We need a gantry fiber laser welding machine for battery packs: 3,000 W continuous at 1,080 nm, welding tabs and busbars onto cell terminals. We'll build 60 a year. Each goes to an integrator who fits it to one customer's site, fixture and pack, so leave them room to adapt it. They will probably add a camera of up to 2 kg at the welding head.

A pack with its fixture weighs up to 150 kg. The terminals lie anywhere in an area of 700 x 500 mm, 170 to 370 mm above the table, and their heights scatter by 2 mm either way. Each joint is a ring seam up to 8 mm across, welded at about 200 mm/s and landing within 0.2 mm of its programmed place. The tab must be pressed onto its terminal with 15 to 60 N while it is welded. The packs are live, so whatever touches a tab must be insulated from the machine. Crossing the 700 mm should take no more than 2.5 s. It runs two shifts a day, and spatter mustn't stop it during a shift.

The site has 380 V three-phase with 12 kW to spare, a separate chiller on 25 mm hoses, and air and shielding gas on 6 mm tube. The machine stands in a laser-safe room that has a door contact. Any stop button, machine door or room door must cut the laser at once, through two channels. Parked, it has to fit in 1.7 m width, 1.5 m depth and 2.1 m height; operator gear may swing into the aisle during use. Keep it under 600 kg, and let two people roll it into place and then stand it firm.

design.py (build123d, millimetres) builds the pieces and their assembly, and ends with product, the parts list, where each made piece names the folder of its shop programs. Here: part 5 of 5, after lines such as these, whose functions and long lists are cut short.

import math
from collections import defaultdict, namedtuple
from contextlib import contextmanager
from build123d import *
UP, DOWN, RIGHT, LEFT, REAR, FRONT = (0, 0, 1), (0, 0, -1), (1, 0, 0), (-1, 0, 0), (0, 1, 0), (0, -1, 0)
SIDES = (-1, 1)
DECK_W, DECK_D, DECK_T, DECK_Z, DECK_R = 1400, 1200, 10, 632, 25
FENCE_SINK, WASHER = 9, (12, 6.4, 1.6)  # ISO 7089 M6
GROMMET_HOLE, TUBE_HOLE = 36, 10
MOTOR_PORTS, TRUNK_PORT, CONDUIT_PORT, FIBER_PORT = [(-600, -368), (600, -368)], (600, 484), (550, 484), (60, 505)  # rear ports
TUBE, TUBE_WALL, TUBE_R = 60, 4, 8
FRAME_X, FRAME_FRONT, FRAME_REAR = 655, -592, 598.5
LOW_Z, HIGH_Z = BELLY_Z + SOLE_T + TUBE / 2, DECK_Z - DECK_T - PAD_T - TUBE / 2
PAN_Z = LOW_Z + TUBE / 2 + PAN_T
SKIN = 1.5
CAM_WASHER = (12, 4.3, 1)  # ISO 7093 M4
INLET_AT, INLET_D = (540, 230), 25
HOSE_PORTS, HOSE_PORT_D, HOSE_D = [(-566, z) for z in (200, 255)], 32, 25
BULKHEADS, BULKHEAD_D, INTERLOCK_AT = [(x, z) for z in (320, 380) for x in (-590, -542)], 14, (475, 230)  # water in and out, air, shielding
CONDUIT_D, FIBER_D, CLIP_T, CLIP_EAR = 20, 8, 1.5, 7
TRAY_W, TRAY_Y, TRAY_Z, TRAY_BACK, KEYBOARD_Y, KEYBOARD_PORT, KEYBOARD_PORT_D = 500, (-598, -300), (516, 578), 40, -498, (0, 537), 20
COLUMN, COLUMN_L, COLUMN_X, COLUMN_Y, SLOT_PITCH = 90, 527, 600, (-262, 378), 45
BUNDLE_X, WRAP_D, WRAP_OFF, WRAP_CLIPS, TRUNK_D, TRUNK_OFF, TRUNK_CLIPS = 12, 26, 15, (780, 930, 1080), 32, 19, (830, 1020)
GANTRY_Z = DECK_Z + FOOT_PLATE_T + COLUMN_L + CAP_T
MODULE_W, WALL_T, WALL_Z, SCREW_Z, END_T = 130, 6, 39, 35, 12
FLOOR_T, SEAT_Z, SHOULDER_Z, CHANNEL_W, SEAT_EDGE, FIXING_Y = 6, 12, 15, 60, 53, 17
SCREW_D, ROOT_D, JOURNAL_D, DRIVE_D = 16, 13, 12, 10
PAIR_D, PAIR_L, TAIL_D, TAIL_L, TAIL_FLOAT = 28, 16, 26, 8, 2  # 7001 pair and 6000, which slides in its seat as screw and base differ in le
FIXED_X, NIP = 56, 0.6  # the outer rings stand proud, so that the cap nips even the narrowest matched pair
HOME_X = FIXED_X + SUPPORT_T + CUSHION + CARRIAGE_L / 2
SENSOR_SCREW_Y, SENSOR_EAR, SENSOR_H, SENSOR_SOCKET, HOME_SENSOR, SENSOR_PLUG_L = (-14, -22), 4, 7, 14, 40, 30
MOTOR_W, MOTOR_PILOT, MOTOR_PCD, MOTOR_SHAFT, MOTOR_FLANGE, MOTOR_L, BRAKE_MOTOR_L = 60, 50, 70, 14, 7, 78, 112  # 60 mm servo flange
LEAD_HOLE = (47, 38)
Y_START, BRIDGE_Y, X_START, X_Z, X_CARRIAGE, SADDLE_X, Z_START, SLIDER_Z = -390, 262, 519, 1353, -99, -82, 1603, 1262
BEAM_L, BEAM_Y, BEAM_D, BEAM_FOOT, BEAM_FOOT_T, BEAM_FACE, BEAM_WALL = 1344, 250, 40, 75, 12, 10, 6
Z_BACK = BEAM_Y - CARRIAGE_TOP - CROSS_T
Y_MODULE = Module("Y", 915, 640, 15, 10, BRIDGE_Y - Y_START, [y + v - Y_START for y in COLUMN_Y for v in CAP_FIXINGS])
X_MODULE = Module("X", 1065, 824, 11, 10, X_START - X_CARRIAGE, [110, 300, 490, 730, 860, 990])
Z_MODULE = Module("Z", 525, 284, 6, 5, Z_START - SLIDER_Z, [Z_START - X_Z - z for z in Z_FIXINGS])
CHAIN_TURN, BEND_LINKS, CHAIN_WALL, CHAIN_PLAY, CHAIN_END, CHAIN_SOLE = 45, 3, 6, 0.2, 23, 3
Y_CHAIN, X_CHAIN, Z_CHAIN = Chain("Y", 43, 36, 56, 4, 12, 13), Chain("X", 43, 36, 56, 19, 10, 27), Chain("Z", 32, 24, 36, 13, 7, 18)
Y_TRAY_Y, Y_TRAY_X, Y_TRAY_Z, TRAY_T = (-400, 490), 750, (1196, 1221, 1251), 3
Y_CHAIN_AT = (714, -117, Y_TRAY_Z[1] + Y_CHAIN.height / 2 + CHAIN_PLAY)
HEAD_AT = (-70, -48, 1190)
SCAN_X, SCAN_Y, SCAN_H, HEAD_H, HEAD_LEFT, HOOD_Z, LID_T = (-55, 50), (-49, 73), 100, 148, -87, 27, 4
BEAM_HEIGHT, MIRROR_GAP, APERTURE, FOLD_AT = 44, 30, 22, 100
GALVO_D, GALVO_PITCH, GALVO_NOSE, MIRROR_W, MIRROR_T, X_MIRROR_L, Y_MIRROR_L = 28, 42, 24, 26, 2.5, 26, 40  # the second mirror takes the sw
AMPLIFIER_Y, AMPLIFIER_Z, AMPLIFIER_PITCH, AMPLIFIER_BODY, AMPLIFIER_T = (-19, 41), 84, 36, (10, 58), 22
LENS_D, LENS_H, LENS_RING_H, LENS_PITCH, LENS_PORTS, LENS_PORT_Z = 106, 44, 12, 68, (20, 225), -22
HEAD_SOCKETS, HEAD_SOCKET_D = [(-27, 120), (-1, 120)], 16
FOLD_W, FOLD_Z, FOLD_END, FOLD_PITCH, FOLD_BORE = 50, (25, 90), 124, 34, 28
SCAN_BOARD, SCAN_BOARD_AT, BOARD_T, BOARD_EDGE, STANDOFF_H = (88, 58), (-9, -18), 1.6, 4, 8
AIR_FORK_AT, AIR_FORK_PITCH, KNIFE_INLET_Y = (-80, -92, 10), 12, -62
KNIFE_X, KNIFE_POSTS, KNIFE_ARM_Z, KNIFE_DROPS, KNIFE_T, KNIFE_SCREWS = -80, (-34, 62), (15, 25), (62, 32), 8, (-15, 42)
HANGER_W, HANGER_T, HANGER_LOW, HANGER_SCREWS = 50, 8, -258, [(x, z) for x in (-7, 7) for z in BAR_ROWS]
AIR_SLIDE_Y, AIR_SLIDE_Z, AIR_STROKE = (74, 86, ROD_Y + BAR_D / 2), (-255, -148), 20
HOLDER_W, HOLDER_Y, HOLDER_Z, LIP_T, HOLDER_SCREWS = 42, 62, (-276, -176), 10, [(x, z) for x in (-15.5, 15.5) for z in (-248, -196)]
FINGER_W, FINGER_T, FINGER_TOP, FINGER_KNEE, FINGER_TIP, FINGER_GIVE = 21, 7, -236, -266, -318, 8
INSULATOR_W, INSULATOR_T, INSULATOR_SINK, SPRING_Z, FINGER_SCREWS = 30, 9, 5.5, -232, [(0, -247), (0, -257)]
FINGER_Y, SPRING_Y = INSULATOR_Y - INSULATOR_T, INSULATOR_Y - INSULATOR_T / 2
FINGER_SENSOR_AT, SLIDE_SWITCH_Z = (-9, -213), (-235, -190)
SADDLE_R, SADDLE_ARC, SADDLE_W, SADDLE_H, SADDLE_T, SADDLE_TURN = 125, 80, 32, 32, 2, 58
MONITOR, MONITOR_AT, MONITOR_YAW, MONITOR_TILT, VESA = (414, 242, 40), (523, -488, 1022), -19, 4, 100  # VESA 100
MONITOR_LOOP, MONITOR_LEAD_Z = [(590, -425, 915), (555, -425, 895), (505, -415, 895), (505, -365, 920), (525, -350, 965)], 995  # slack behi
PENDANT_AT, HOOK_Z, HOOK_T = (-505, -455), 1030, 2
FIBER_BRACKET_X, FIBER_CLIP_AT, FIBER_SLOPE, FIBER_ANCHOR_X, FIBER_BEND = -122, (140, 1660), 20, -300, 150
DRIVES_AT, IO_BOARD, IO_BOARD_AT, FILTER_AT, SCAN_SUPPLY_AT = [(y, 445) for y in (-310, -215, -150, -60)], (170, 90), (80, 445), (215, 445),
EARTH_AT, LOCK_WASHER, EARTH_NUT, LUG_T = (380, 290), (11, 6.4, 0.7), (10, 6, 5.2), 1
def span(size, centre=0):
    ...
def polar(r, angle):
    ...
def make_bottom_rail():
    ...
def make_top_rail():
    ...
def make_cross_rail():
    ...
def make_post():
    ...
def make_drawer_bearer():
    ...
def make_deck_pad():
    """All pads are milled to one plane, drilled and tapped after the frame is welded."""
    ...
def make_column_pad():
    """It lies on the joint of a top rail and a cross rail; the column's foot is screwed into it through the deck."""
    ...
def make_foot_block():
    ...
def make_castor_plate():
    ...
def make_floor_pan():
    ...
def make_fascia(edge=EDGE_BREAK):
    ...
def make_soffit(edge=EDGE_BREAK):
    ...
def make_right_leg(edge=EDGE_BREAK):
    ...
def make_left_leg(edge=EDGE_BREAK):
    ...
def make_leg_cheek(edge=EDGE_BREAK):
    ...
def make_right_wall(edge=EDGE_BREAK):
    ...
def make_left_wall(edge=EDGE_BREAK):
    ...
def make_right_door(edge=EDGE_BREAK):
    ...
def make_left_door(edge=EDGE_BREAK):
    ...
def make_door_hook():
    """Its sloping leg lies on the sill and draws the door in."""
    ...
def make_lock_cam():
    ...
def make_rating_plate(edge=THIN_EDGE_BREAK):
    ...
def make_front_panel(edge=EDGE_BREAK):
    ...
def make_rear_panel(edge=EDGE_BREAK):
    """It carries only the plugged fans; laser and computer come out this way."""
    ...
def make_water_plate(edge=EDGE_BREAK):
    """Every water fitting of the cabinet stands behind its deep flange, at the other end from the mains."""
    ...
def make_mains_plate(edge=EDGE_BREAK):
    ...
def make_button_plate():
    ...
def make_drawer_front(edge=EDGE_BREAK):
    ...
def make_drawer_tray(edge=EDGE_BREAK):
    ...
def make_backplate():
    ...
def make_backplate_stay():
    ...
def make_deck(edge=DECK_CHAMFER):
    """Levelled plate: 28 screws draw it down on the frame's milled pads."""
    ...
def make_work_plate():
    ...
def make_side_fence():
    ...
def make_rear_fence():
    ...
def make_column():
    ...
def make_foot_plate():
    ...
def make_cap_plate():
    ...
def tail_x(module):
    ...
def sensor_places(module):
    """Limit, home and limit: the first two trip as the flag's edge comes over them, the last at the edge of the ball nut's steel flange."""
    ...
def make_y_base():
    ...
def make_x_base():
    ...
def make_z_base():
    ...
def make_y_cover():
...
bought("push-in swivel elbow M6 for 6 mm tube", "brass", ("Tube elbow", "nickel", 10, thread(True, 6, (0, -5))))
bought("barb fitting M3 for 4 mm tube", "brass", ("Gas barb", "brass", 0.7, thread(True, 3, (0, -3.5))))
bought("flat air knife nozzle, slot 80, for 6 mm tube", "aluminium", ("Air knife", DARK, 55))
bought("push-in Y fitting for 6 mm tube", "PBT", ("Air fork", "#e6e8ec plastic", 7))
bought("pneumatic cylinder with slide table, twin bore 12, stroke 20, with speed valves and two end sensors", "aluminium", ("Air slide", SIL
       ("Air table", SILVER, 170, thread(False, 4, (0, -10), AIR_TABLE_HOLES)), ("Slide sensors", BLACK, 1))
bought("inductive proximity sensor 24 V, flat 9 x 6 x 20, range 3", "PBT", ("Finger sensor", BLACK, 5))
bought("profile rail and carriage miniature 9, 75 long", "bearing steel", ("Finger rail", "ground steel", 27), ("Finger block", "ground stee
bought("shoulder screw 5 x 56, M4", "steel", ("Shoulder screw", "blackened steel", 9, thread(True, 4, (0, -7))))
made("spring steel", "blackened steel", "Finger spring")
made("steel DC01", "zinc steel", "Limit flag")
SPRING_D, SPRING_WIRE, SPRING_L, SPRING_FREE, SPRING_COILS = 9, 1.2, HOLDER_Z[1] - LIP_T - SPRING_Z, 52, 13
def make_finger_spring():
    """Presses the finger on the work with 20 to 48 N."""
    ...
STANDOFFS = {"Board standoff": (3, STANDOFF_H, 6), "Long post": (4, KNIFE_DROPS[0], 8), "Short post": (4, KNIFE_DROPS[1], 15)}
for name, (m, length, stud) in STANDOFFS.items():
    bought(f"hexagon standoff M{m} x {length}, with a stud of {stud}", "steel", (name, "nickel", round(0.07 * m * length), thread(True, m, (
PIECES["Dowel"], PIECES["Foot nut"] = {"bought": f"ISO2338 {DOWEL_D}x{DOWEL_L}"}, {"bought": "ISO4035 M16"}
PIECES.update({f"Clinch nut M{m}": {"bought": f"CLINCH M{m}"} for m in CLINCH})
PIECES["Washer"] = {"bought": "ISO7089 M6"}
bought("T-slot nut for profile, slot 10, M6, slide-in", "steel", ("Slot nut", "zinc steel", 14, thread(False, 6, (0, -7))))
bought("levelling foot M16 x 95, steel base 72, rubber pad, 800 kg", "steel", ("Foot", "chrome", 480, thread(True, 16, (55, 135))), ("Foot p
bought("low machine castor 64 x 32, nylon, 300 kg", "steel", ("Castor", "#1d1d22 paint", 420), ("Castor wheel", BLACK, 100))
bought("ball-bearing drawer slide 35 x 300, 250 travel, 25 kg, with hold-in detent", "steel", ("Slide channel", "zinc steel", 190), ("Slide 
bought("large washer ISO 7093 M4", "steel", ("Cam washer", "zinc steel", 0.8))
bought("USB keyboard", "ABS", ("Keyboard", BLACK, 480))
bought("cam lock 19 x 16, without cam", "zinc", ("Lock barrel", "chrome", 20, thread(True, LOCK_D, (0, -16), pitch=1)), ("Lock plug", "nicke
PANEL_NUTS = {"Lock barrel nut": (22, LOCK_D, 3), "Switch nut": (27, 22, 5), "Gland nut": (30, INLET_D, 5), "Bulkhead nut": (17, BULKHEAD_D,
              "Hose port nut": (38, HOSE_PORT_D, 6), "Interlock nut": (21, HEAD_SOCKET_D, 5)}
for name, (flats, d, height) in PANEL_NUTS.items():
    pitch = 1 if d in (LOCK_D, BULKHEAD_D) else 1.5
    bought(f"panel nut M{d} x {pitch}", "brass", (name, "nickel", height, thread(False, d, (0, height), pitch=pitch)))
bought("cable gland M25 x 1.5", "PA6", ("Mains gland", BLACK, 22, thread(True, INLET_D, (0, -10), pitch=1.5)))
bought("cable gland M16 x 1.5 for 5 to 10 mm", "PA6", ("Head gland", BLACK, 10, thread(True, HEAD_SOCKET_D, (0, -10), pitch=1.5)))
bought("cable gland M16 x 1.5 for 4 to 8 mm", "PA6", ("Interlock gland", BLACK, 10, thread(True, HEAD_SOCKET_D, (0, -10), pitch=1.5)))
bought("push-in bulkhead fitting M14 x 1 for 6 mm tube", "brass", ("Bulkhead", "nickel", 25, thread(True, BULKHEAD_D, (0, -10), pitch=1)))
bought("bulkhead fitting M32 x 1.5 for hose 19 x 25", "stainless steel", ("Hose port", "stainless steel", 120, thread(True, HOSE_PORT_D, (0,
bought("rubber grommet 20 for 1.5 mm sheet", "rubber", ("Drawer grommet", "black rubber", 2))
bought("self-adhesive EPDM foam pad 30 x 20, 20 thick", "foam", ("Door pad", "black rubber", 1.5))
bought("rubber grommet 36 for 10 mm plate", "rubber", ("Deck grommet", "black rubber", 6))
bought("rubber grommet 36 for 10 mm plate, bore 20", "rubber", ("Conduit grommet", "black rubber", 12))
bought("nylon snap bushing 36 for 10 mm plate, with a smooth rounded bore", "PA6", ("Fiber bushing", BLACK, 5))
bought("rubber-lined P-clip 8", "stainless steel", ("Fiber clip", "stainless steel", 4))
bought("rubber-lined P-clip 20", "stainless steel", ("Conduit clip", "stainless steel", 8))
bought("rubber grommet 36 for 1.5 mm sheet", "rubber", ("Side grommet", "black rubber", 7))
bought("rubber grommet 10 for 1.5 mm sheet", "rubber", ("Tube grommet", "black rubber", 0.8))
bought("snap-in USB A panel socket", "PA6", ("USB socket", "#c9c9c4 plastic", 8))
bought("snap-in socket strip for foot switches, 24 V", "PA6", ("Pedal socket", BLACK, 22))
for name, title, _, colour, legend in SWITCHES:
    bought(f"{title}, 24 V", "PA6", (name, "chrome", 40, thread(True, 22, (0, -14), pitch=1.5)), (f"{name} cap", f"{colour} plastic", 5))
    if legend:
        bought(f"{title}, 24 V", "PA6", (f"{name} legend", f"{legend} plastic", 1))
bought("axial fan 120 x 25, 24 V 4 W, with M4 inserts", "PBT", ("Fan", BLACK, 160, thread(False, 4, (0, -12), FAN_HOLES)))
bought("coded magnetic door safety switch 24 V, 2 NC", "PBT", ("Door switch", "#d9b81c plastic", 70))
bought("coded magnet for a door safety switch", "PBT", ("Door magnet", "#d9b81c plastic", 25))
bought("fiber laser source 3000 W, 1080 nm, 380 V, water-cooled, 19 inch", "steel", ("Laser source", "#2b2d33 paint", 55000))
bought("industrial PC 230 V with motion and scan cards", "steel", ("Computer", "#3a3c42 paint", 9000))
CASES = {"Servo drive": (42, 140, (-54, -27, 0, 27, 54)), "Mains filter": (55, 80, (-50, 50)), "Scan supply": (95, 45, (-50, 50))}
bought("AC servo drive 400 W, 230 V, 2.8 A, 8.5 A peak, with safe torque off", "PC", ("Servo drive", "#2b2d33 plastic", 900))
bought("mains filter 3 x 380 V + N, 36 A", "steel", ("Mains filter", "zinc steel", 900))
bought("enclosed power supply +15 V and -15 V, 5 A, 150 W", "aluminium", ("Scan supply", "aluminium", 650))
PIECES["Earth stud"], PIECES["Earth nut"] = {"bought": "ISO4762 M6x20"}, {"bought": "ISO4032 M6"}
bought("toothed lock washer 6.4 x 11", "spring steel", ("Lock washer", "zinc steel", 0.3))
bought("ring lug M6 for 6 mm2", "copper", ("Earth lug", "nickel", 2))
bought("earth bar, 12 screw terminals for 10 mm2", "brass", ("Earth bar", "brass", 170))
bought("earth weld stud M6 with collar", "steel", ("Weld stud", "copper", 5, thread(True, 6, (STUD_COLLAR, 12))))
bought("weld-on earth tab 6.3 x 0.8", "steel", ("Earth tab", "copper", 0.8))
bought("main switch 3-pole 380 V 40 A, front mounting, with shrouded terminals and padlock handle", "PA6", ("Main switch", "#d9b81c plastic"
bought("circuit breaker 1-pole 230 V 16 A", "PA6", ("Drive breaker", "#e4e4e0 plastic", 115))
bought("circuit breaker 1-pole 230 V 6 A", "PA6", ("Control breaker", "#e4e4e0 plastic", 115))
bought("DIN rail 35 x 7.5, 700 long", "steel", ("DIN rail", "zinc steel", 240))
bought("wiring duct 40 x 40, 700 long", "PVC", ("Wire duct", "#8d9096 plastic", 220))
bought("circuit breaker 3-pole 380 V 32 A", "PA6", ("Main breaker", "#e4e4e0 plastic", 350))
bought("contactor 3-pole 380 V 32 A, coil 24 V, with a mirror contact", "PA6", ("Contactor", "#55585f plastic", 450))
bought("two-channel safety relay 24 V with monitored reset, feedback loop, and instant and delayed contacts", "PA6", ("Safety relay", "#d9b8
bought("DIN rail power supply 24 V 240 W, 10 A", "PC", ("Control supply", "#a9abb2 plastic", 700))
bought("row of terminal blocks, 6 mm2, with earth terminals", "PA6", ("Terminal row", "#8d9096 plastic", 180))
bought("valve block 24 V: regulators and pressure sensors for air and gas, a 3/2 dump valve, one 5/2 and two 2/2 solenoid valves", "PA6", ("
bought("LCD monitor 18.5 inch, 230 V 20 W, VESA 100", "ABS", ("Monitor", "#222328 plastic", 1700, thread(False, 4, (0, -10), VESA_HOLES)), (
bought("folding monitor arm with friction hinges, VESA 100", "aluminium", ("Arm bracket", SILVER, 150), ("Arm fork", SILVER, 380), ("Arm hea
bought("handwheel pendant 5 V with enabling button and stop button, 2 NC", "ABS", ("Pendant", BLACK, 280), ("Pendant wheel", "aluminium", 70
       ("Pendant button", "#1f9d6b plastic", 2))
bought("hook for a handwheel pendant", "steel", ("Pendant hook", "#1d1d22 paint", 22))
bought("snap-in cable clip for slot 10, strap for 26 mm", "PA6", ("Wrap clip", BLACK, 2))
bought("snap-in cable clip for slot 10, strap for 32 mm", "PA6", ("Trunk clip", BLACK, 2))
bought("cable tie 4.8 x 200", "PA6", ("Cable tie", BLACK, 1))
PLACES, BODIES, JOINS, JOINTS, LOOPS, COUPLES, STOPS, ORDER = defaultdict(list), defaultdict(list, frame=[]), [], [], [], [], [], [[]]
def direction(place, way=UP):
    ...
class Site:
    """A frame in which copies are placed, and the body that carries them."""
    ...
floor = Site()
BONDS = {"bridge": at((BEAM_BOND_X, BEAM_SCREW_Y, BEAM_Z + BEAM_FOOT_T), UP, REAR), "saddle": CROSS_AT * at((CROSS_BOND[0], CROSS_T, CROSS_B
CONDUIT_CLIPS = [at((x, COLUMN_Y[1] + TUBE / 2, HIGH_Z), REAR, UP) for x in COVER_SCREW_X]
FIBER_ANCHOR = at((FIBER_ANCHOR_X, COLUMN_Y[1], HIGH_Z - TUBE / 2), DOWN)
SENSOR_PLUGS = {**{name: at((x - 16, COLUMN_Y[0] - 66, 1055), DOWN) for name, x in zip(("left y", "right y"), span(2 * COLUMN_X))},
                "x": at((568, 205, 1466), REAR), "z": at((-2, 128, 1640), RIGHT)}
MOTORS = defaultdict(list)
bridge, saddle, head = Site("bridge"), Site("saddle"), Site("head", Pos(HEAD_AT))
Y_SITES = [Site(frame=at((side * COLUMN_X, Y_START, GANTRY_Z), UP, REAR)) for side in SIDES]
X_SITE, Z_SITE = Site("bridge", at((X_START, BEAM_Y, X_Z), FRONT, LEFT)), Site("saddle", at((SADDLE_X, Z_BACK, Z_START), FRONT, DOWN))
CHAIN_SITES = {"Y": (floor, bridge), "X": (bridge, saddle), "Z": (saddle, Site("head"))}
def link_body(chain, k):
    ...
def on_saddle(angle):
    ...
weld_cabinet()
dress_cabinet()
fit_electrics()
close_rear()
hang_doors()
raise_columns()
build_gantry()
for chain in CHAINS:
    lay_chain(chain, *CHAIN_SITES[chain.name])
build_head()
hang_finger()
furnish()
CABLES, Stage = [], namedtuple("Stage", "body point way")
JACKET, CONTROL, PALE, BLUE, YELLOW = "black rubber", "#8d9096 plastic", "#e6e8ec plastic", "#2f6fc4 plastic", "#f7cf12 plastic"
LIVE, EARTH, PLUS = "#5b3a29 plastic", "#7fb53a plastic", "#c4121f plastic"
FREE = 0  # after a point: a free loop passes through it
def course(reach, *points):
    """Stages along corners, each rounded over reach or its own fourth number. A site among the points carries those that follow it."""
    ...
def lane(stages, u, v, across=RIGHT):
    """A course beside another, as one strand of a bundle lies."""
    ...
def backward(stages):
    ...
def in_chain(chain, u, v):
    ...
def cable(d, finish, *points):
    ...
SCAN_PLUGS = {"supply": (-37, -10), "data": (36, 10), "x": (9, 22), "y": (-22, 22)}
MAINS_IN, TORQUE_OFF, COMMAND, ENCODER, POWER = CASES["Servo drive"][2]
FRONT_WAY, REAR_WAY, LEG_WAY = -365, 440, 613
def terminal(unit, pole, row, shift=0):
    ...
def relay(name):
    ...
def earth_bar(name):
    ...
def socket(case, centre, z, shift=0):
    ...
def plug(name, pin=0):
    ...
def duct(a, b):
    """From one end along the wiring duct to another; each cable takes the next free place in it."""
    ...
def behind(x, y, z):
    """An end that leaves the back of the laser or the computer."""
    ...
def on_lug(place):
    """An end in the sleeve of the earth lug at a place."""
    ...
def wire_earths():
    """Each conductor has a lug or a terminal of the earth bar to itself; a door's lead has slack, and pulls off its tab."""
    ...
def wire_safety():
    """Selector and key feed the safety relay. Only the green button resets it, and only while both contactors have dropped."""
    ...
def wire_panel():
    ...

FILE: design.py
def wire_sensors(module, site, name, *outside):
    """Each sensor has a lead of its own, out through the motor plate to the module's green plug; gives the end that leaves this plug."""
    y, place = CHANNEL_W / 2 - 4, SENSOR_PLUGS[name]
    inlet, outlet = (Stage(site.body, (place * Pos(0, 0, z)).position, Vector(direction(place))) for z in span(SENSOR_PLUG_L))
    shared = course(12, site, (FIXED_X + 40, y, FLOOR_T + 4), (FIXED_X - 10, y, FLOOR_T + 4), (FIXED_X - 26, y + 2, SHOULDER_Z + 9), (12, *LEAD_HOLE), (-END_T - 22, *LEAD_HOLE), Site(site.body), *outside, inlet)
    for k, (x, _) in enumerate(sensor_places(module)):
        z = FLOOR_T + SENSOR_H / 2
        cable(2.5, JACKET, site, (x, SENSOR_SOCKET, z), (x, y, z), *lane(shared, *polar(1.5, 120 * k), direction(site.frame)))
    return outlet


def from_above(end, y):
    """Continues an end on the panel up under the frame and along to y."""
    x, at_y, _ = end[-1]
    return [*end, (x, at_y, UNDER_Z), (x, y, UNDER_Z)]


UNDER_Z = HIGH_Z - TUBE / 2 - 12
MOTOR_LEADS = ((7, POWER, 24), (6, ENCODER, MOTOR_L - 12))


def wire_columns():
    """The Y motors' leads run down the front columns in a black wrap."""
    y = COLUMN_Y[0] - COLUMN / 2 - WRAP_OFF
    for (x, port), site, drive, name in zip(MOTOR_PORTS, Y_SITES, DRIVES_AT, ("left y", "right y")):
        down = course(45, (x + 4, Y_START - 10, GANTRY_Z - 32), (x + BUNDLE_X, y, GANTRY_Z - 50), (x + BUNDLE_X, y, DECK_Z + 90), (x, port, DECK_Z + 30), (x, port, DECK_Z - 25))
        cable(WRAP_D, JACKET, *down[:-1])
        below = [(x, port, 470), (560, port, 470)] if x < 0 else [(x, port, UNDER_Z - 10)]
        for side, (d, row, seat_z) in zip(SIDES, MOTOR_LEADS):
            end, start = socket("Servo drive", drive, row), Vector(x, Y_START - END_T - seat_z, GANTRY_Z + SCREW_Z - MOTOR_W / 2 - 11)
            cable(d, JACKET, Stage("frame", start, Vector(DOWN)), *lane(down, 4 * side, 0), *below, (end[1][0], port + 15, end[1][2]), *end[::-1])
        above = SENSOR_PLUGS[name].position + (0, 0, 55)
        lead = wire_sensors(Y_MODULE, site, name, (x - 12, Y_START - 36, GANTRY_Z - 22), (x, y - 10, GANTRY_Z - 45), above)
        cable(3.5, CONTROL, lead, lead.point - (0, 0, 20), (x + BUNDLE_X, y + 7, lead.point.Z - 60), *lane(down, 0, 7)[3:], *duct([(x, port + 7, 420)], plug(name)))
    for side, end in zip(SIDES, (behind(150, PC_Y[1], 270), behind(110, PC_Y[1], 230))):  # video, and mains with its own earth core, for the monitor
        back, loop = Site("monitor", SCREEN), lane(course(30, Site("monitor arm"), *MONITOR_LOOP), 3 * side, -3 * side, REAR)
        cable(5, JACKET, back, (90 + 10 * side, -60, -MONITOR[2]), (90 + 10 * side, -60, -MONITOR[2] - 30, 25), *loop,
              floor, (x + BUNDLE_X + 4 * side, y - 8, MONITOR_LEAD_Z + 5 * side, 40), *lane(down[3:], 4 * side, 8), *duct([(x + 4 * side, port - 8, 420)], end))

def wire_gantry():
    """One trunk rises behind the right rear column and runs through the three chains."""
    (x, y), tray, column, turn = TRUNK_PORT, Y_CHAIN_AT[::2], COLUMN_Y[1] + COLUMN / 2 + TRUNK_OFF, Y_START + Y_MODULE.length + 55
    riser = course(45, (x, y, DECK_Z - 22), (x, y, DECK_Z + 45), (x + BUNDLE_X, column, DECK_Z + 130), (x + BUNDLE_X, column, GANTRY_Z - 120), (x - 85, column + 40, GANTRY_Z - 40),
                   (x - 85, turn, tray[1]), (tray[0], turn, tray[1]), (tray[0], Y_TRAY_Y[1], tray[1]))
    over_beam = course(45, in_chain(Y_CHAIN, 0, 0)[-1], bridge, (tray[0], 314, 1343), (700, 296, 1442), (640, 262, 1450))
    onto_beam = course(45, over_beam[-1], bridge, (590, 248, 1456), (500, 248, 1438), in_chain(X_CHAIN, 0, 0)[0])
    over_slide = course(40, in_chain(X_CHAIN, 0, 0)[-1], saddle, (84, 245, 1542), (84, 200, 1622), (36, 144, 1642), in_chain(Z_CHAIN, 0, 0)[0])

    def trunk(d, finish, end, place, *tail, chains=1, own_port=False):
        stages = lane(riser, *place)
        stages += in_chain(Y_CHAIN, *offset(stages[-1], CHAIN_START["Y"]))
        stages += follow(stages[-1], over_beam)
        if chains > 1:
            stages += follow(stages[-1], onto_beam)
            stages += in_chain(X_CHAIN, *offset(stages[-1], CHAIN_START["X"]))
        if chains > 2:
            stages += follow(stages[-1], over_slide)[:-2]
        start = stages[4:] if own_port else [(stages[0].point.X, stages[0].point.Y, end[-1][2]), *stages]
        cable(d, finish, *end, *start, *tail)

    def offset(stage, place):
        return tuple((place.inverse() * Pos(stage.point)).position)[1:]

    def follow(stage, stages):
        aside = stage.point - stages[0].point
        return lane(stages, aside.length, 0, aside.normalized())[1:]

    for (d, row, seat_z), side in zip(MOTOR_LEADS, SIDES):
        front = Vector(X_START + END_T + seat_z, BEAM_Y - SCREW_Z - MOTOR_W / 2 - 11, X_Z)
        trunk(d, JACKET, from_above(socket("Servo drive", DRIVES_AT[2], row), REAR_WAY), (-4, 4) if side < 0 else (-11, 4), bridge, front + (10, 50, 94), front + (0, -26, 62), front + (0, -26, 0), front)
        rear = Vector(SADDLE_X, Z_BACK - SCREW_Z + MOTOR_W / 2 + 11, Z_START + END_T + (seat_z if side < 0 else BRAKE_MOTOR_L - 12))
        rise = [(SADDLE_X, 195, 1625), rear + (0, 33, 0)] if side > 0 else [rear + (0, 30, 0)]
        trunk(d, JACKET, from_above(socket("Servo drive", DRIVES_AT[3], row), REAR_WAY), (-4, -4) if side < 0 else (-11, -4), saddle, (90, 244, 1540), (84, 192, 1625), *rise, rear, chains=2)
    brake = Vector(SADDLE_X + 8, rear.Y, Z_START + END_T + 24)
    trunk(4, JACKET, from_above(plug("brake"), REAR_WAY), (0, 13), saddle, (92, 250, 1548), (84, 184, 1636), brake + (0, 20, 0), brake, chains=2)
    lead = wire_sensors(X_MODULE, X_SITE, "x", (553, 150, 1306), (568, 150, 1466))
    trunk(3.5, CONTROL, from_above(plug("x"), REAR_WAY), (-6, 10.5), bridge, lead.point + (0, 30, 8), *backward([lead]))
    lead = wire_sensors(Z_MODULE, Z_SITE, "z")
    trunk(3.5, CONTROL, from_above(plug("z"), REAR_WAY), (-6, -10.5), saddle, (84, 240, 1535), (76, 176, 1650), lead.point + (28, 0, 8), *backward([lead]), chains=2)
    lug = on_lug(BONDS["bridge"])
    trunk(3.5, EARTH, from_above(earth_bar("bridge") + [(560, 250, 300)], REAR_WAY), (-10, 9.5), bridge, (600, 306, 1436), lug[1] + (0, 0, 40), *lug[::-1])
    trunk(3.5, EARTH, from_above(earth_bar("saddle") + [(560, 260, 300)], REAR_WAY), (-10, -9.5), saddle, (84, 240, 1530), (84, 180, 1503), *on_lug(BONDS["saddle"])[::-1], chains=2)

    def to_head(d, finish, end, place, last, *tail, own_port=False):
        trunk(d, finish, end, place, *in_chain(Z_CHAIN, *last), head, *tail, chains=3, own_port=own_port)

    def through_gland(k):
        y, z = HEAD_SOCKETS[k]
        return course(0, head, (SCAN_X[1] + 24, y, z), (SCAN_BOARD_AT[0] + SCAN_PLUGS["data"][0] + 2, y, z))

    # Chain cables are TPE, rated for a moving radius of 5 diameters; the two thickest lie on the outside of the Z chain's bend, at 5.4
    to_head(8, JACKET, from_above(socket("Scan supply", SCAN_SUPPLY_AT, 50, 20), REAR_WAY), (4, 4), (-7.5, -4.5),
            (70, 92, 258, FREE), (18, 82, 272, FREE), (-22, 50, 245, FREE), (30, 24, 168, FREE), (85, -28, 162, FREE), (106, -36, 136, FREE), *through_gland(0),
            *course(0, head, (-35, -35, 134), (SCAN_X[0], -35, 134)))
    to_head(8, JACKET, [*behind(220, PC_Y[1], 290), (220, REAR_WAY + 20, UNDER_Z)], (4, -4), (1, -4.5),
            (72, 84, 246, FREE), (22, 74, 260, FREE), (-8, 48, 238, FREE), (62, 8, 192, FREE), (122, -14, 154, FREE), (126, -8, 126, FREE), *through_gland(1))

    # Inside the cabinet both water tubes run without a joint in a tight conduit, which drains behind the water plate
    (_, rail_y, rail_z), wet = (CONDUIT_CLIPS[0] * clip_eye(CONDUIT_D)).position, HOSE_PORTS[0][0]
    conduit = course(60, (wet, 500, 350), (wet, rail_y, 470), (wet, rail_y, rail_z), (450, rail_y, rail_z), (490, CONDUIT_PORT[1], 555), (*CONDUIT_PORT, 555), (*CONDUIT_PORT, DECK_Z + 10))
    cable(CONDUIT_D, JACKET, *conduit)

    def from_bulkhead(k):
        x, z = BULKHEADS[k]
        return [(x, FRAME_REAR, z), (x, 540, z), *lane(conduit, 7 * k - 3.5, 0)]

    def from_valve(pole):
        start, (_, y, z) = terminal("Valve block", pole, -1)
        return [start, (612, y, z), (612, y, 345 + 7 * pole), (612, REAR_WAY, 345 + 7 * pole)]

    def mouth(port, reach):
        return [(port * Pos(0, 0, z)).position for z in (4, reach)]

    # Water cools the fiber plug, the scan block, the lens and the collimator in turn
    plug_in, plug_out = [Vector(FOLD_AT - 10.5, MIRROR_GAP, FOLD_Z[1] + z) for z in (187, 179)]
    lens_in, lens_out = [mouth(port * ELBOW_MOUTH * Pos(0, 0, -12), 32) for port in LENS_WATER]
    collimator_in, collimator_out = [mouth(Pos(*FOLD_CENTRE, FOLD_Z[1]) * port, 42) for port in COLLIMATOR_WATER]
    to_head(6, PALE, from_bulkhead(0), (11, 4), (8.5, -4.5), (96, 100, 320, FREE), (50, 66, 352, FREE), (40, 36, 300, FREE), plug_in - (22, 0, 0), plug_in, own_port=True)
    cable(6, PALE, head, plug_out, plug_out - (30, 0, 0), (-30, 44, 262, FREE), (-96, 50, 196, FREE), *mouth(WATER_PORTS[0], 52)[::-1])
    cable(6, PALE, head, *mouth(WATER_PORTS[1], 42), (92, 66, LENS_PORT_Z), *lens_in[::-1])
    cable(6, PALE, head, *lens_out, (20, -72, -28, FREE), (84, -20, -10, FREE), (104, 60, 6, FREE), *collimator_in[::-1])
    to_head(6, PALE, from_bulkhead(1), (11, -4), (-8.5, 4.5), (108, 112, 256, FREE), (104, 86, 236, FREE), *collimator_out[::-1], own_port=True)
    inlets = [Vector(KNIFE_X, KNIFE_INLET_Y + 14, KNIFE_ARM_Z[0] - sum(KNIFE_DROPS[:k]) - KNIFE_T * (k - 0.5)) for k in (1, 2)]
    fork = Stage("head", Vector(HEAD_AT) + AIR_FORK_AT + (0, 0, 4), Vector(DOWN))
    to_head(6, PALE, from_valve(0), (5.5, -11), (-2, 4.5), (50, 114, 254, FREE), (-45, 70, 246, FREE), (-98, 4, 200, FREE), (-102, -66, 120, FREE), fork._replace(point=fork.point + (0, 0, 20)), fork)
    for inlet, y in zip(inlets[::-1], span(AIR_FORK_PITCH, AIR_FORK_AT[1])):
        cable(6, PALE, head, (KNIFE_X, y, AIR_FORK_AT[2] - 4), (KNIFE_X, y, inlet.Z), inlet)
    sleeve = course(0, head, (100, -22, 112), (120, -50, 35, FREE), (92, -24, -95, FREE), (48, 44, -160))
    cable(12, JACKET, *sleeve)

    def down_sleeve(u, v):
        """The hold-down's two air tubes, its gas tube and its sensors' lead share one sleeve."""
        return [(100, 96 + v, 244 - u, FREE), (72 + u, 56 + v, 205, FREE), (70 + u, 14 + v, 158, FREE), *lane(sleeve, u, v)]

    for k, (y, z) in enumerate(AIR_PORTS):
        port = Stage("head", Vector(HEAD_AT) + (HANGER_W / 2 + 8, y - 16, z), Vector(REAR))
        to_head(4, JACKET, from_valve(k + 1), ((6, 10.5), (-1, -12.5))[k], (4 + 5 * k, 2.2), *down_sleeve(4 * k - 2, 2), port)
    to_head(4, PALE, from_valve(4), (10, 9.3), (4, 6.8), *down_sleeve(-2, -2), Site("finger", head.frame), (27, 56, -215, FREE), (24, 62, -280, FREE), *mouth(GAS_PORT, 24)[::-1])  # PTFE
    x, y = HANGER_W / 2 + 3, AIR_SLIDE_Y[2] - 5
    split_at = (x + 16, 70, -182)
    to_head(3.5, JACKET, from_above(plug("head"), REAR_WAY), (-0.3, 8.8), (9, 6.8), *down_sleeve(2, -2), head, split_at)
    for z in SLIDE_SWITCH_Z:
        cable(2.5, JACKET, head, split_at, (x + 12, y, -182), (x + 10, y, z), (x, y, z))
    x, z = FINGER_SENSOR_AT
    cable(2.5, JACKET, head, split_at, Site("press", head.frame), (26, HOLDER_Y - 4, z + 20, FREE), (x, HOLDER_Y - 3, z + 20), (x, HOLDER_Y - 3, z + 8))
    for k, pole in ((2, 3), (3, 5)):  # shop air and shielding gas
        (x, z), high = BULKHEADS[k], HIGH_Z - 7 * k
        cable(6, BLUE, *from_valve(pole), (612, rail_y, high), (x, rail_y, high), (x, 520, z), (x, FRAME_REAR, z))


def wire_head():
    """Each amplifier has a lead to its galvo and one from the scan board; the supply is looped on from the first."""
    back, top = SCAN_X[0], HEAD_H - 12

    def on_board(name):
        x, y = (a + b for a, b in zip(SCAN_BOARD_AT, SCAN_PLUGS[name]))
        return [(x, y, SCAN_H + STANDOFF_H + BOARD_T + 1), (x, y, top - 6)]

    for name, y in zip("yx", AMPLIFIER_Y):
        cable(3.5, CONTROL, head, *on_board(name), (back + 22, y - math.copysign(18, y), top - 6), (back, y - math.copysign(18, y), top - 6))
    start, bend = on_board("supply")
    cable(2.5, CONTROL, head, start, (bend[0], bend[1] + 8, bend[2]), (back, bend[1] + 8, bend[2]))
    cable(5, JACKET, head, (back, AMPLIFIER_Y[0] + 8, top + 2), (back + 20, AMPLIFIER_Y[0] + 8, top + 2), (back + 20, AMPLIFIER_Y[1] + 16, top + 2), (back, AMPLIFIER_Y[1] + 16, top + 2))
    cable(3.5, CONTROL, head, (0, MIRROR_GAP, SCAN_H + 28), (0, MIRROR_GAP, top + 7), (back + 12, AMPLIFIER_Y[1], top + 7), (back, AMPLIFIER_Y[1], top + 2))
    cable(3.5, CONTROL, head, (back - 14, 0, BEAM_HEIGHT + 16.5), (back - 14, 0, AMPLIFIER_Z + AMPLIFIER_BODY[0]))


def lay_fiber():
    """The surplus lies coiled on the laser. Between a clip under the frame and the bushing in the deck hangs a free loop, which gives
    the 610 that the far corner needs and draws them back by its weight. A second clip, beside the Z motor, keeps all pull off the plug."""
    def gripped(body, place, way):
        return [Stage(body, (place * clip_eye(FIBER_D) * Pos(0, way * y)).position, Vector(direction(place, (0, way, 0)))) for y in span(16)]

    top, low, (x, y) = PAN_Z + LASER_H + 6, PAN_Z + 6, FIBER_PORT
    outlet = Stage("frame", Vector(COIL_AT[0] - COIL_R + 25, COIL_AT[1], top), Vector(FRONT))
    coil = [(COIL_AT[0] + u, COIL_AT[1] + v, top + 1.6 * k, FREE) for k in range(2, 21) for u, v in [polar(COIL_R, 180 + 45 * k)]]
    anchor = gripped("frame", FIBER_ANCHOR, -1)
    loop = [(anchor[1].point.X, y + 25, anchor[1].point.Z, FIBER_BEND), (anchor[1].point.X, y + 25, low, FIBER_BEND), (x, y, low, FIBER_BEND)]
    over = [Stage("frame", (p * Pos(0, 0, SADDLE_T + 4.2)).position, Vector(direction(p, LEFT))) for p in map(on_saddle, (40, 20, 0, -20, -40))]
    boot = course(0, head, (*FOLD_CENTRE, FOLD_Z[1] + 300), (*FOLD_CENTRE, FOLD_Z[1] + 232))
    cable(FIBER_D, YELLOW, outlet, *coil, (-165, 135, 445, FREE), *anchor, *loop, Stage("frame", Vector(x, y, DECK_Z), Vector(UP)), (32, 520, 1234, FREE), (36, 565, 1600, FREE), *over,
          *gripped("saddle", FIBER_CLIP, -1), Site("head"), (-170, -20, 1614, FREE), (-152, -130, 1616, FREE), (-30, -135, 1662, FREE), (16, -78, 1657, FREE), *boot)


def coil_pendant_cord():
    (x, y), port = PENDANT_AT, MOTOR_PORTS[0]
    coil = [(x - 65 - 2 * k, y - 85 + u, DECK_Z + 25 + v, FREE) for k in range(49) for u, v in [polar(20, 90 * k - 90)]]
    cable(4, CONTROL, (x, y - 102, DECK_Z + 14), (x, y - 126, DECK_Z + 10), (x - 62, y - 126, DECK_Z + 4), *coil, (x - 163, y - 60, DECK_Z + 6, FREE), (x - 160, y + 10, DECK_Z + 5), (port[0] - 10, port[1] - 9, DECK_Z + 22),
          (port[0] - 10, port[1] - 9, 440), (120, port[1], 440), (120, port[1], 310), (120, PC_Y[0] - 3, 310))
    cable(4, CONTROL, *duct([(126, PC_Y[0] - 3, 310), (126, FRONT_WAY, 310)], relay("pendant")))  # the stop button's two channels leave the cord at its plug


wire_panel()
wire_earths()
wire_safety()
wire_columns()
wire_gantry()
wire_head()
lay_fiber()
coil_pendant_cord()


# ---------------------------------------------------------------- show
def gantry(station):
    pose = {}
    for chain, steps, way in zip(CHAINS, station, (-1, 1, 1)):
        rolled, bend = way * steps, chain.pitch / math.sin(math.radians(CHAIN_TURN / 2))
        half = math.floor(rolled) + 0.5
        height, lead = polar(bend, CHAIN_TURN * (rolled - half))
        rise, riding = height - polar(bend, CHAIN_TURN / 2)[0], chain.pitch * (len(chain_turns(chain)) - chain.riding)
        pose[chain.name.lower()] = way * (2 * chain.pitch * half + lead + rise ** 2 / (2 * riding))
        for k, (drawn, now) in enumerate(zip(chain_turns(chain), chain_turns(chain, rolled))):
            if k != chain.riding:
                pose[link_body(chain, k)] = now - drawn
    return {joint: round(value, 3) for joint, value in pose.items()}


def run(*stations):
    thirds = [Vector(a) + (Vector(b) - Vector(a)) * k / 3 for a, b in zip(stations, stations[1:]) for k in (1, 2, 3)]
    return [{"move": {"press": AIR_STROKE}, "seconds": 0.2}, *[{"move": gantry(s), "seconds": 0.1, "steady": True} for s in thirds], {"move": {"press": 0}, "seconds": 0.2}]


SEAM = [{"move": {"x mirror": u, "y mirror": v}, "seconds": 0.08} for u, v in ((0.5, 0), (0, 0.5), (-0.5, 0), (0, -0.5), (0, 0))]
SHOW = (run((0, 0, 0), (-1, 1, -1), (-2, 2, -2), (-3, 3, -1), (-4, 4, 0), (-5, 4, 1)) + SEAM + run((-5, 4, 1), (-5, 3, 1), (-5, 2, 1)) + SEAM
        + run((-5, 2, 1), (-4, 1, 0), (-3, 0, 0), (-2, -1, 0), (-1, -2, 0), (0, -3, 0), (1, -4, 0), (1, -5, 1)) + SEAM
        + run((1, -5, 1), (0, -4, 0), (0, -3, 0), (0, -2, 0), (0, -1, 0), (0, 0, 0)))


def copies(piece, shape):
    return [place * shape for place in PLACES[piece]]


def servo_drive(module, motor):
    """Thrust and speed that a 400 W servo (1.27 N m, 3.8 peak, 3000 rpm) gives through the screw at 90%; a long screw is kept under 0.8 of its whirling speed."""
    per_torque = 2000 * math.pi * 0.9 / module.lead
    rpm = min(3000, 15.1e7 * ROOT_D / (tail_x(module) - HOME_X) ** 2 // 100 * 100)
    return {"joint": module.name.lower(), "by": motor, "rated": round(1.27 * per_torque), "peak": round(3.8 * per_torque), "speed": rpm / 60 * module.lead, "brake": module is Z_MODULE}


if __name__ == "__main__":
    assembly = Compound(children=[
        *copies("Bottom rail", make_bottom_rail()),  # Bottom rail
        *copies("Top rail", make_top_rail()),  # Top rail
        *copies("Cross rail", make_cross_rail()),  # Cross rail
        *copies("Post", make_post()),  # Post
        *copies("Drawer bearer", make_drawer_bearer()),  # Drawer bearer
        *copies("Deck pad", make_deck_pad()),  # Deck pad
        *copies("Column pad", make_column_pad()),  # Column pad
        *copies("Foot block", make_foot_block()),  # Foot block
        *copies("Castor plate", make_castor_plate()),  # Castor plate
        *copies("Fascia", make_fascia()),  # Fascia
        *copies("Soffit", make_soffit()),  # Soffit
        *copies("Right leg", make_right_leg()),  # Right leg
        *copies("Left leg", make_left_leg()),  # Left leg
        *copies("Leg cheek", make_leg_cheek()),  # Leg cheek
        *copies("Right wall", make_right_wall()),  # Right wall
        *copies("Left wall", make_left_wall()),  # Left wall
        *copies("Rear panel", make_rear_panel()),  # Rear panel
        *copies("Water plate", make_water_plate()),  # Water plate
        *copies("Mains plate", make_mains_plate()),  # Mains plate
        *copies("Y chain tray", make_y_chain_tray()),  # Y chain tray
        *copies("Z chain tray", make_z_chain_tray()),  # Z chain tray
        *copies("Saddle floor", make_saddle_floor()),  # Saddle floor
        *copies("Saddle cheek", make_saddle_cheek()),  # Saddle cheek
        *copies("Fiber bracket", make_fiber_bracket()),  # Fiber bracket
        *copies("Right door", make_right_door()),  # Right door
        *copies("Left door", make_left_door()),  # Left door
        *copies("Door hook", make_door_hook()),  # Door hook
        *copies("Front panel", make_front_panel()),  # Front panel
        *copies("Drawer front", make_drawer_front()),  # Drawer front
        *copies("Drawer tray", make_drawer_tray()),  # Drawer tray
        *copies("Y chain bracket", make_y_chain_bracket()),  # Y chain bracket
        *copies("Lock cam", make_lock_cam()),  # Lock cam
        *copies("X chain shelf", make_x_chain_shelf()),  # X chain shelf
        *copies("Z chain bracket", make_z_chain_bracket()),  # Z chain bracket
        *copies("Mast", make_mast()),  # Mast
        *copies("Mast flange", make_mast_flange()),  # Mast flange
        *copies("Floor pan", make_floor_pan()),  # Floor pan
        *copies("Backplate", make_backplate()),  # Backplate
        *copies("Backplate stay", make_backplate_stay()),  # Backplate stay
        *copies("Button plate", make_button_plate()),  # Button plate
        *copies("Deck", make_deck()),  # Deck
        *copies("Rod", make_rod()),  # Rod
        *copies("Bearing spacer", make_bearing_spacer()),  # Bearing spacer
        *copies("Work plate", make_work_plate()),  # Work plate
        *copies("Side fence", make_side_fence()),  # Side fence
        *copies("Rear fence", make_rear_fence()),  # Rear fence
        *copies("Column", make_column()),  # Column
        *copies("Y base", make_y_base()),  # Y base
        *copies("X base", make_x_base()),  # X base
        *copies("Z base", make_z_base()),  # Z base
        *copies("Y cover", make_y_cover()),  # Y cover
        *copies("X cover", make_x_cover()),  # X cover
        *copies("Z cover", make_z_cover()),  # Z cover
        *copies("Bridge beam", make_bridge_beam()),  # Bridge beam
        *copies("Foot plate", make_foot_plate()),  # Foot plate
        *copies("Cap plate", make_cap_plate()),  # Cap plate
        *copies("Carriage", make_carriage()),  # Carriage
        *copies("Fixed block", make_fixed_block()),  # Fixed block
        *copies("Tail block", make_tail_block()),  # Tail block
        *copies("Bearing cap", make_bearing_cap()),  # Bearing cap
        *copies("Bridge plate", make_bridge_plate()),  # Bridge plate
        *copies("Cross plate", make_cross_plate()),  # Cross plate
        *copies("Head plate", make_head_plate()),  # Head plate
        *copies("Head mount", make_head_mount()),  # Head mount
        *copies("Knife arm", make_knife_arm()),  # Knife arm
        *copies("Rod plate", make_rod_plate()),  # Rod plate
        *copies("Clamp bar", make_clamp_bar()),  # Clamp bar
        *copies("Hanger plate", make_hanger_plate()),  # Hanger plate
        *copies("Finger holder", make_finger_holder()),  # Finger holder
        *copies("Motor plate", make_motor_plate()),  # Motor plate
        *copies("End plate", make_end_plate()),  # End plate
        *copies("Scan block", make_scan_block()),  # Scan block
        *copies("Lens ring", make_lens_ring()),  # Lens ring
        *copies("Fold block", make_fold_block()),  # Fold block
        *copies("Socket wall", make_socket_wall()),  # Socket wall
        *copies("Face plate", make_face_plate()),  # Face plate
        *copies("Head lid", make_head_lid()),  # Head lid
        *copies("Head cover", make_head_cover()),  # Head cover
        *copies("Rating plate", make_rating_plate()),  # Rating plate
        *copies("Finger", make_finger()),  # Finger
        *copies("Finger insulator", make_finger_insulator()),  # Finger insulator
        *copies("Scan board", make_scan_board()),  # Scan board
        *copies("Interface board", make_interface_board()),  # Interface board
        *copies("Y rail", make_rail(Y_MODULE)),  # Y rail
        *copies("Y ball screw", make_ball_screw(Y_MODULE)),  # Y ball screw
        *copies("Y ball nut", make_ball_nut(Y_MODULE)),  # Y ball nut
        *copies("X rail", make_rail(X_MODULE)),  # X rail
        *copies("X ball screw", make_ball_screw(X_MODULE)),  # X ball screw
        *copies("X ball nut", make_ball_nut(X_MODULE)),  # X ball nut
        *copies("Z rail", make_rail(Z_MODULE)),  # Z rail
        *copies("Z ball screw", make_ball_screw(Z_MODULE)),  # Z ball screw
        *copies("Z ball nut", make_ball_nut(Z_MODULE)),  # Z ball nut
        *copies("Y chain link", make_chain_link(Y_CHAIN)),  # Y chain link
        *copies("Y chain pivots", make_chain_pivots(Y_CHAIN)),  # Y chain pivots
        *copies("Y chain anchor", make_chain_anchor(Y_CHAIN)),  # Y chain anchor
        *copies("Y chain shoe", make_chain_shoe(Y_CHAIN)),  # Y chain shoe
        *copies("X chain link", make_chain_link(X_CHAIN)),  # X chain link
        *copies("X chain pivots", make_chain_pivots(X_CHAIN)),  # X chain pivots
        *copies("X chain anchor", make_chain_anchor(X_CHAIN)),  # X chain anchor
        *copies("X chain shoe", make_chain_shoe(X_CHAIN)),  # X chain shoe
        *copies("Z chain link", make_chain_link(Z_CHAIN)),  # Z chain link
        *copies("Z chain pivots", make_chain_pivots(Z_CHAIN)),  # Z chain pivots
        *copies("Z chain anchor", make_chain_anchor(Z_CHAIN)),  # Z chain anchor
        *copies("Z chain shoe", make_chain_shoe(Z_CHAIN)),  # Z chain shoe
        *copies("Guide block", make_guide_block()),  # Guide block
        *copies("Fixed bearing outer", ring(PAIR_D, 20.2, (0, PAIR_L))),  # Fixed bearing outer
        *copies("Fixed bearing inner", ring(20, JOURNAL_D, (0, PAIR_L))),  # Fixed bearing inner
        *copies("Tail bearing outer", ring(TAIL_D, 15.7, (0, TAIL_L))),  # Tail bearing outer
        *copies("Tail bearing inner", ring(15.1, DRIVE_D, (0, TAIL_L))),  # Tail bearing inner
        *copies("Lock nut", make_nut(19, JOURNAL_D, 8)),  # Lock nut
        *copies("Circlip", make_circlip()),  # Circlip
        *copies("Coupling", make_coupling()),  # Coupling
        *copies("Servo motor", make_motor(MOTOR_L)),  # Servo motor
        *copies("Servo shaft", make_motor_shaft()),  # Servo shaft
        *copies("Brake servo motor", make_motor(BRAKE_MOTOR_L)),  # Brake servo motor
        *copies("Brake servo shaft", make_motor_shaft()),  # Brake servo shaft
        *copies("Long buffer", make_buffer()),  # Long buffer
        *copies("Proximity sensor", make_sensor()),  # Proximity sensor
        *copies("Sensor plug", make_sensor_plug()),  # Sensor plug
        *copies("Grease nipple", make_nipple(NIPPLE_L["Grease nipple"])),  # Grease nipple
        *copies("Long nipple", make_nipple(NIPPLE_L["Long nipple"])),  # Long nipple
        *copies("X galvo", make_galvo()),  # X galvo
        *copies("X mirror", make_scan_mirror(SCAN_H - BEAM_HEIGHT, X_MIRROR_L)),  # X mirror
        *copies("Y galvo", make_galvo()),  # Y galvo
        *copies("Y mirror", make_scan_mirror(-SCAN_X[0], Y_MIRROR_L)),  # Y mirror
        *copies("Galvo amplifier", make_galvo_amplifier()),  # Galvo amplifier
        *copies("Field lens", make_field_lens()),  # Field lens
        *copies("Lens glass", make_lens_glass()),  # Lens glass
        *copies("Fold mirror", make_fold_mirror()),  # Fold mirror
        *copies("Collimator mount", make_collimator_mount()),  # Collimator mount
        *copies("Collimator", make_collimator()),  # Collimator
        *copies("Fiber plug", make_fiber_plug()),  # Fiber plug
        *copies("Fiber boot", make_fiber_boot()),  # Fiber boot
        *copies("Tube fitting", make_tube_fitting()),  # Tube fitting
        *copies("Tube elbow", make_tube_elbow()),  # Tube elbow
        *copies("Gas barb", make_gas_barb()),  # Gas barb
        *copies("Air knife", make_air_knife()),  # Air knife
        *copies("Air fork", make_air_fork()),  # Air fork
        *copies("Air slide", make_air_slide()),  # Air slide
        *copies("Air table", make_air_table()),  # Air table
        *copies("Slide sensors", make_slide_switches()),  # Slide sensors
        *copies("Finger sensor", make_finger_sensor()),  # Finger sensor
        *copies("Finger rail", make_finger_rail()),  # Finger rail
        *copies("Finger block", make_finger_block()),  # Finger block
        *copies("Shoulder screw", make_shoulder_screw()),  # Shoulder screw
        *copies("Finger spring", make_finger_spring()),  # Finger spring
        *copies("Limit flag", make_limit_flag()),  # Limit flag
        *copies("Board standoff", make_standoff(*STANDOFFS["Board standoff"])),  # Board standoff
        *copies("Long post", make_standoff(*STANDOFFS["Long post"])),  # Long post
        *copies("Short post", make_standoff(*STANDOFFS["Short post"])),  # Short post
        *copies("Dowel", make_dowel()),  # Dowel
        *copies("Foot nut", make_nut(24, 16, 8)),  # Foot nut
        *copies("Clinch nut M3", make_clinch_nut(3)),  # Clinch nut M3
        *copies("Clinch nut M4", make_clinch_nut(4)),  # Clinch nut M4
        *copies("Washer", ring(*WASHER[:2], (0, WASHER[2]))),  # Washer
        *copies("Slot nut", make_slot_nut()),  # Slot nut
        *copies("Foot", make_foot()),  # Foot
        *copies("Foot pad", make_foot_pad()),  # Foot pad
        *copies("Castor", make_castor()),  # Castor
        *copies("Castor wheel", make_castor_wheel()),  # Castor wheel
        *copies("Slide channel", make_slide_channel()),  # Slide channel
        *copies("Slide runner", make_slide_runner()),  # Slide runner
        *copies("Cam washer", ring(*CAM_WASHER[:2], (0, CAM_WASHER[2]))),  # Cam washer
        *copies("Keyboard", make_keyboard()),  # Keyboard
        *copies("Lock barrel", make_lock_barrel()),  # Lock barrel
        *copies("Lock plug", make_lock_plug()),  # Lock plug
        *copies("Lock barrel nut", make_nut(*PANEL_NUTS["Lock barrel nut"])),  # Lock barrel nut
        *copies("Switch nut", make_nut(*PANEL_NUTS["Switch nut"])),  # Switch nut
        *copies("Gland nut", make_nut(*PANEL_NUTS["Gland nut"])),  # Gland nut
        *copies("Bulkhead nut", make_nut(*PANEL_NUTS["Bulkhead nut"])),  # Bulkhead nut
        *copies("Hose port nut", make_nut(*PANEL_NUTS["Hose port nut"])),  # Hose port nut
        *copies("Interlock nut", make_nut(*PANEL_NUTS["Interlock nut"])),  # Interlock nut
        *copies("Mains gland", make_gland(INLET_D, 16)),  # Mains gland
        *copies("Head gland", make_gland(HEAD_SOCKET_D, 8)),  # Head gland
        *copies("Interlock gland", make_gland(HEAD_SOCKET_D, 6)),  # Interlock gland
        *copies("Bulkhead", make_gland(BULKHEAD_D, 6)),  # Bulkhead
        *copies("Hose port", make_gland(HOSE_PORT_D, HOSE_D)),  # Hose port
        *copies("Drawer grommet", make_grommet(SKIN, 16, KEYBOARD_PORT_D)),  # Drawer grommet
        *copies("Door pad", make_door_pad()),  # Door pad
        *copies("Deck grommet", make_grommet(DECK_T, 32)),  # Deck grommet
        *copies("Conduit grommet", make_grommet(DECK_T, CONDUIT_D)),  # Conduit grommet
        *copies("Fiber bushing", make_grommet(DECK_T, 32)),  # Fiber bushing
        *copies("Fiber clip", make_p_clip(FIBER_D)),  # Fiber clip

        *copies("Conduit clip", make_p_clip(CONDUIT_D)),  # Conduit clip
        *copies("Side grommet", make_grommet(SKIN, 12)),  # Side grommet
        *copies("Tube grommet", make_grommet(SKIN, 6.2, TUBE_HOLE)),  # Tube grommet
        *copies("USB socket", make_usb_socket()),  # USB socket
        *copies("Pedal socket", make_pedal_socket()),  # Pedal socket
        *copies("Power selector", make_switch_body()),  # Power selector
        *copies("Power selector cap", make_switch_cap("lever")),  # Power selector cap
        *copies("Power selector legend", ring(38, 22, (-1, 0))),  # Power selector legend
        *copies("Start button", make_switch_body()),  # Start button
        *copies("Start button cap", make_switch_cap("flat")),  # Start button cap
        *copies("Start button legend", ring(38, 22, (-1, 0))),  # Start button legend
        *copies("Key switch", make_switch_body()),  # Key switch
        *copies("Key switch cap", make_switch_cap("key")),  # Key switch cap
        *copies("Key switch legend", ring(38, 22, (-1, 0))),  # Key switch legend
        *copies("Emergency stop", make_switch_body()),  # Emergency stop
        *copies("Emergency stop cap", make_switch_cap("mushroom")),  # Emergency stop cap
        *copies("Emergency stop legend", ring(38, 22, (-1, 0))),  # Emergency stop legend
        *copies("Stop button", make_switch_body()),  # Stop button
        *copies("Stop button cap", make_switch_cap("flat")),  # Stop button cap
        *copies("Fan", make_fan()),  # Fan
        *copies("Door switch", make_door_switch()),  # Door switch
        *copies("Door magnet", make_door_magnet()),  # Door magnet
        *copies("Laser source", make_laser_source()),  # Laser source
        *copies("Computer", make_computer()),  # Computer
        *copies("Servo drive", make_case(*CASES["Servo drive"])),  # Servo drive
        *copies("Mains filter", make_case(*CASES["Mains filter"])),  # Mains filter
        *copies("Scan supply", make_case(*CASES["Scan supply"])),  # Scan supply
        *copies("Earth stud", make_screw("Cap", 6, 20)),  # Earth stud
        *copies("Earth nut", make_nut(*EARTH_NUT)),  # Earth nut
        *copies("Lock washer", ring(*LOCK_WASHER[:2], (0, LOCK_WASHER[2]))),  # Lock washer
        *copies("Earth lug", make_earth_lug()),  # Earth lug
        *copies("Earth bar", make_earth_bar()),  # Earth bar
        *copies("Weld stud", make_weld_stud()),  # Weld stud
        *copies("Earth tab", make_earth_tab()),  # Earth tab
        *copies("Main switch", make_main_switch()),  # Main switch
        *copies("Main switch knob", make_main_switch_knob()),  # Main switch knob
        *copies("Drive breaker", make_din_unit("Drive breaker")),  # Drive breaker
        *copies("Control breaker", make_din_unit("Control breaker")),  # Control breaker
        *copies("DIN rail", make_din_rail()),  # DIN rail
        *copies("Wire duct", make_wire_duct()),  # Wire duct
        *copies("Main breaker", make_din_unit("Main breaker")),  # Main breaker
        *copies("Contactor", make_din_unit("Contactor")),  # Contactor
        *copies("Safety relay", make_din_unit("Safety relay")),  # Safety relay
        *copies("Control supply", make_din_unit("Control supply")),  # Control supply
        *copies("Terminal row", make_din_unit("Terminal row")),  # Terminal row
        *copies("Valve block", make_din_unit("Valve block")),  # Valve block
        *copies("Monitor", make_monitor()),  # Monitor
        *copies("Screen", make_screen()),  # Screen
        *copies("Arm bracket", make_arm_bracket()),  # Arm bracket
        *copies("Arm fork", make_arm_fork()),  # Arm fork
        *copies("Arm head", make_arm_head()),  # Arm head
        *copies("Pendant", make_pendant()),  # Pendant
        *copies("Pendant wheel", make_pendant_wheel()),  # Pendant wheel
        *copies("Pendant stop", make_pendant_stop()),  # Pendant stop
        *copies("Pendant button", make_pendant_button()),  # Pendant button
        *copies("Pendant hook", make_pendant_hook()),  # Pendant hook
        *copies("Wrap clip", make_bundle_clip(WRAP_D, WRAP_OFF)),  # Wrap clip
        *copies("Trunk clip", make_bundle_clip(TRUNK_D, TRUNK_OFF)),  # Trunk clip
        *copies("Cable tie", make_cable_tie()),  # Cable tie
        *copies("Button screw M3x6", make_screw("Button", 3, 6)),  # Button screw M3x6
        *copies("Button screw M4x6", make_screw("Button", 4, 6)),  # Button screw M4x6
        *copies("Button screw M4x8", make_screw("Button", 4, 8)),  # Button screw M4x8
        *copies("Button screw M4x10", make_screw("Button", 4, 10)),  # Button screw M4x10
        *copies("Button screw M4x16", make_screw("Button", 4, 16)),  # Button screw M4x16
        *copies("Button screw M5x12", make_screw("Button", 5, 12)),  # Button screw M5x12
        *copies("Button screw M6x12", make_screw("Button", 6, 12)),  # Button screw M6x12
        *copies("Button screw M6x16", make_screw("Button", 6, 16)),  # Button screw M6x16
        *copies("Cap screw M3x6", make_screw("Cap", 3, 6)),  # Cap screw M3x6
        *copies("Cap screw M3x8", make_screw("Cap", 3, 8)),  # Cap screw M3x8
        *copies("Cap screw M3x10", make_screw("Cap", 3, 10)),  # Cap screw M3x10
        *copies("Cap screw M3x16", make_screw("Cap", 3, 16)),  # Cap screw M3x16
        *copies("Cap screw M3x20", make_screw("Cap", 3, 20)),  # Cap screw M3x20
        *copies("Cap screw M4x12", make_screw("Cap", 4, 12)),  # Cap screw M4x12
        *copies("Cap screw M4x14", make_screw("Cap", 4, 14)),  # Cap screw M4x14
        *copies("Cap screw M4x20", make_screw("Cap", 4, 20)),  # Cap screw M4x20
        *copies("Cap screw M4x25", make_screw("Cap", 4, 25)),  # Cap screw M4x25
        *copies("Cap screw M4x45", make_screw("Cap", 4, 45)),  # Cap screw M4x45
        *copies("Cap screw M4x50", make_screw("Cap", 4, 50)),  # Cap screw M4x50
        *copies("Cap screw M4x60", make_screw("Cap", 4, 60)),  # Cap screw M4x60
        *copies("Cap screw M5x16", make_screw("Cap", 5, 16)),  # Cap screw M5x16
        *copies("Cap screw M5x20", make_screw("Cap", 5, 20)),  # Cap screw M5x20
        *copies("Cap screw M5x30", make_screw("Cap", 5, 30)),  # Cap screw M5x30
        *copies("Cap screw M6x12", make_screw("Cap", 6, 12)),  # Cap screw M6x12
        *copies("Cap screw M6x16", make_screw("Cap", 6, 16)),  # Cap screw M6x16
        *copies("Cap screw M6x20", make_screw("Cap", 6, 20)),  # Cap screw M6x20
        *copies("Cap screw M6x40", make_screw("Cap", 6, 40)),  # Cap screw M6x40
        *copies("Cap screw M6x50", make_screw("Cap", 6, 50)),  # Cap screw M6x50
        *copies("Cap screw M8x25", make_screw("Cap", 8, 25)),  # Cap screw M8x25
        *copies("Cap screw M8x30", make_screw("Cap", 8, 30)),  # Cap screw M8x30
        *copies("Countersunk screw M3x12", make_screw("Countersunk", 3, 12)),  # Countersunk screw M3x12
        *copies("Countersunk screw M5x16", make_screw("Countersunk", 5, 16)),  # Countersunk screw M5x16
        *copies("Countersunk screw M6x16", make_screw("Countersunk", 6, 16)),  # Countersunk screw M6x16
        *copies("Countersunk screw M8x20", make_screw("Countersunk", 8, 20)),  # Countersunk screw M8x20
        *copies("Countersunk screw M8x25", make_screw("Countersunk", 8, 25)),  # Countersunk screw M8x25
        *copies("Countersunk screw M8x30", make_screw("Countersunk", 8, 30)),  # Countersunk screw M8x30
    ])

    product = {
        "name": "Gantry fiber laser welding machine",
        "yearly": 60,
        "pieces": PIECES,
        "bodies": BODIES,
        "joins": JOINS,
        "joints": JOINTS,
        "stops": STOPS,
        "loops": LOOPS,
        "couples": COUPLES,
        "drives": [*[servo_drive(module, motor) for module in MODULES for motor in MOTORS[module.name.lower()]],
                   *[{"joint": name, "by": MOTORS[name][0], "rated": 0.03, "peak": 0.05, "speed": 340} for name in ("x mirror", "y mirror")],  # 0.02 N m/A at 1.5 and 2.5 A
                   {"joint": "press", "by": MOTORS["press"][0], "rated": 85, "peak": 113, "speed": 100}],
        "tools": [{"on": "Field lens-1", "at": [HEAD_AT[0], HEAD_AT[1], HEAD_AT[2] + FINGER_TIP], "payload_kg": 2}],  # the head is drawn; 2 kg more for a camera
        "springs": [{"copy": "Finger spring-1", "from": ["finger", tuple(Vector(HEAD_AT) + (0, SPRING_Y, SPRING_Z))], "to": ["press", tuple(Vector(HEAD_AT) + (0, SPRING_Y, SPRING_Z + SPRING_L))]}],
        # 380 V, 3 phases + N + PE, 12 kW: cord 5 x 6 mm2 > main switch > breaker 32 A > filter > two contactors in series > terminal row.
        #   Switched: laser source (380 V, 16 A, 5 x 4 mm2); through a 16 A breaker on L1, four servo drives (230 V, 4 A each, 3 x 1.5 mm2).
        #   Through a 6 A breaker on L3: computer with the monitor (2 A), control supply (1.3 A) and, behind a contact of the safety relay, the scan supply (1 A).
        # PE: a stud of its own on the backplate, then the earth bar, with one terminal each for frame, doors, panels, terminal row, control supply, bridge beam and cross plate.
        # 24 V, 10 A, from the control supply: through selector and key, the safety relay and the contactor coils; through the interface board (2 A, screw plugs for 1.5 mm2),
        #   12 axis sensors, the air slide's two end sensors, the finger's overtravel sensor, air and gas pressure, two pedals and two fans;
        #   and behind a contact of the safety relay, the board's outputs: Z brake (0.3 A) and the dump, slide, air knife and gas valves (0.1 A each).
        # +15 V and -15 V, 5 A, from the scan supply through all three chains (3 x 1.5 mm2) to the screw terminals of both galvo amplifiers (2.5 A peak each);
        #   from there 0.1 A for the scan board (2 x 0.25 mm2).
        # Y motors: drives 1 and 2; power (3 x 0.75 mm2 + PE, 8.5 A peak, as on X and Z), encoder and sensor leads run up the front columns.
        # X motor: drive 3, through the Y chain. Z motor: drive 4, through the Y and X chains, as is its brake's lead from the interface board.
        # Galvos: one amplifier each, commanded by the scan board; its data cable comes from the scan card, and takes back a status pair that blocks the beam on a fault.
        # Air slide, air knives and shielding gas: the valve block, through all three chains. Water: from the water plate to the laser, and through the chains to the head.
        # Both emergency stops, the stop button, both door switches and the lead from the chiller's flow switch and the room's door: safety relay, on two channels.
        #   At once it opens the laser's interlock, orders the drives' quick stop, and cuts scan supply, valves (the air is dumped) and Z brake, which closes without power;
        #   0.2 s later it opens the drives' safe torque off and drops both contactors. The green button resets it, through both contactors' mirror contacts.
        "cables": CABLES,
        "order": ORDER[0],
        "show": SHOW,
        "carries": [{"on": ["Work plate-1"], "newtons": 1500}],
        "spec": {"grams": 475000, "volts": 380, "watts": 12000,
                 "flows": [{"of": "water", "bar": 5, "bore": 3.5, **{end: tuple((head.frame * port).position) for end, port in zip(("in", "out"), WATER_PORTS)}}]},
    }
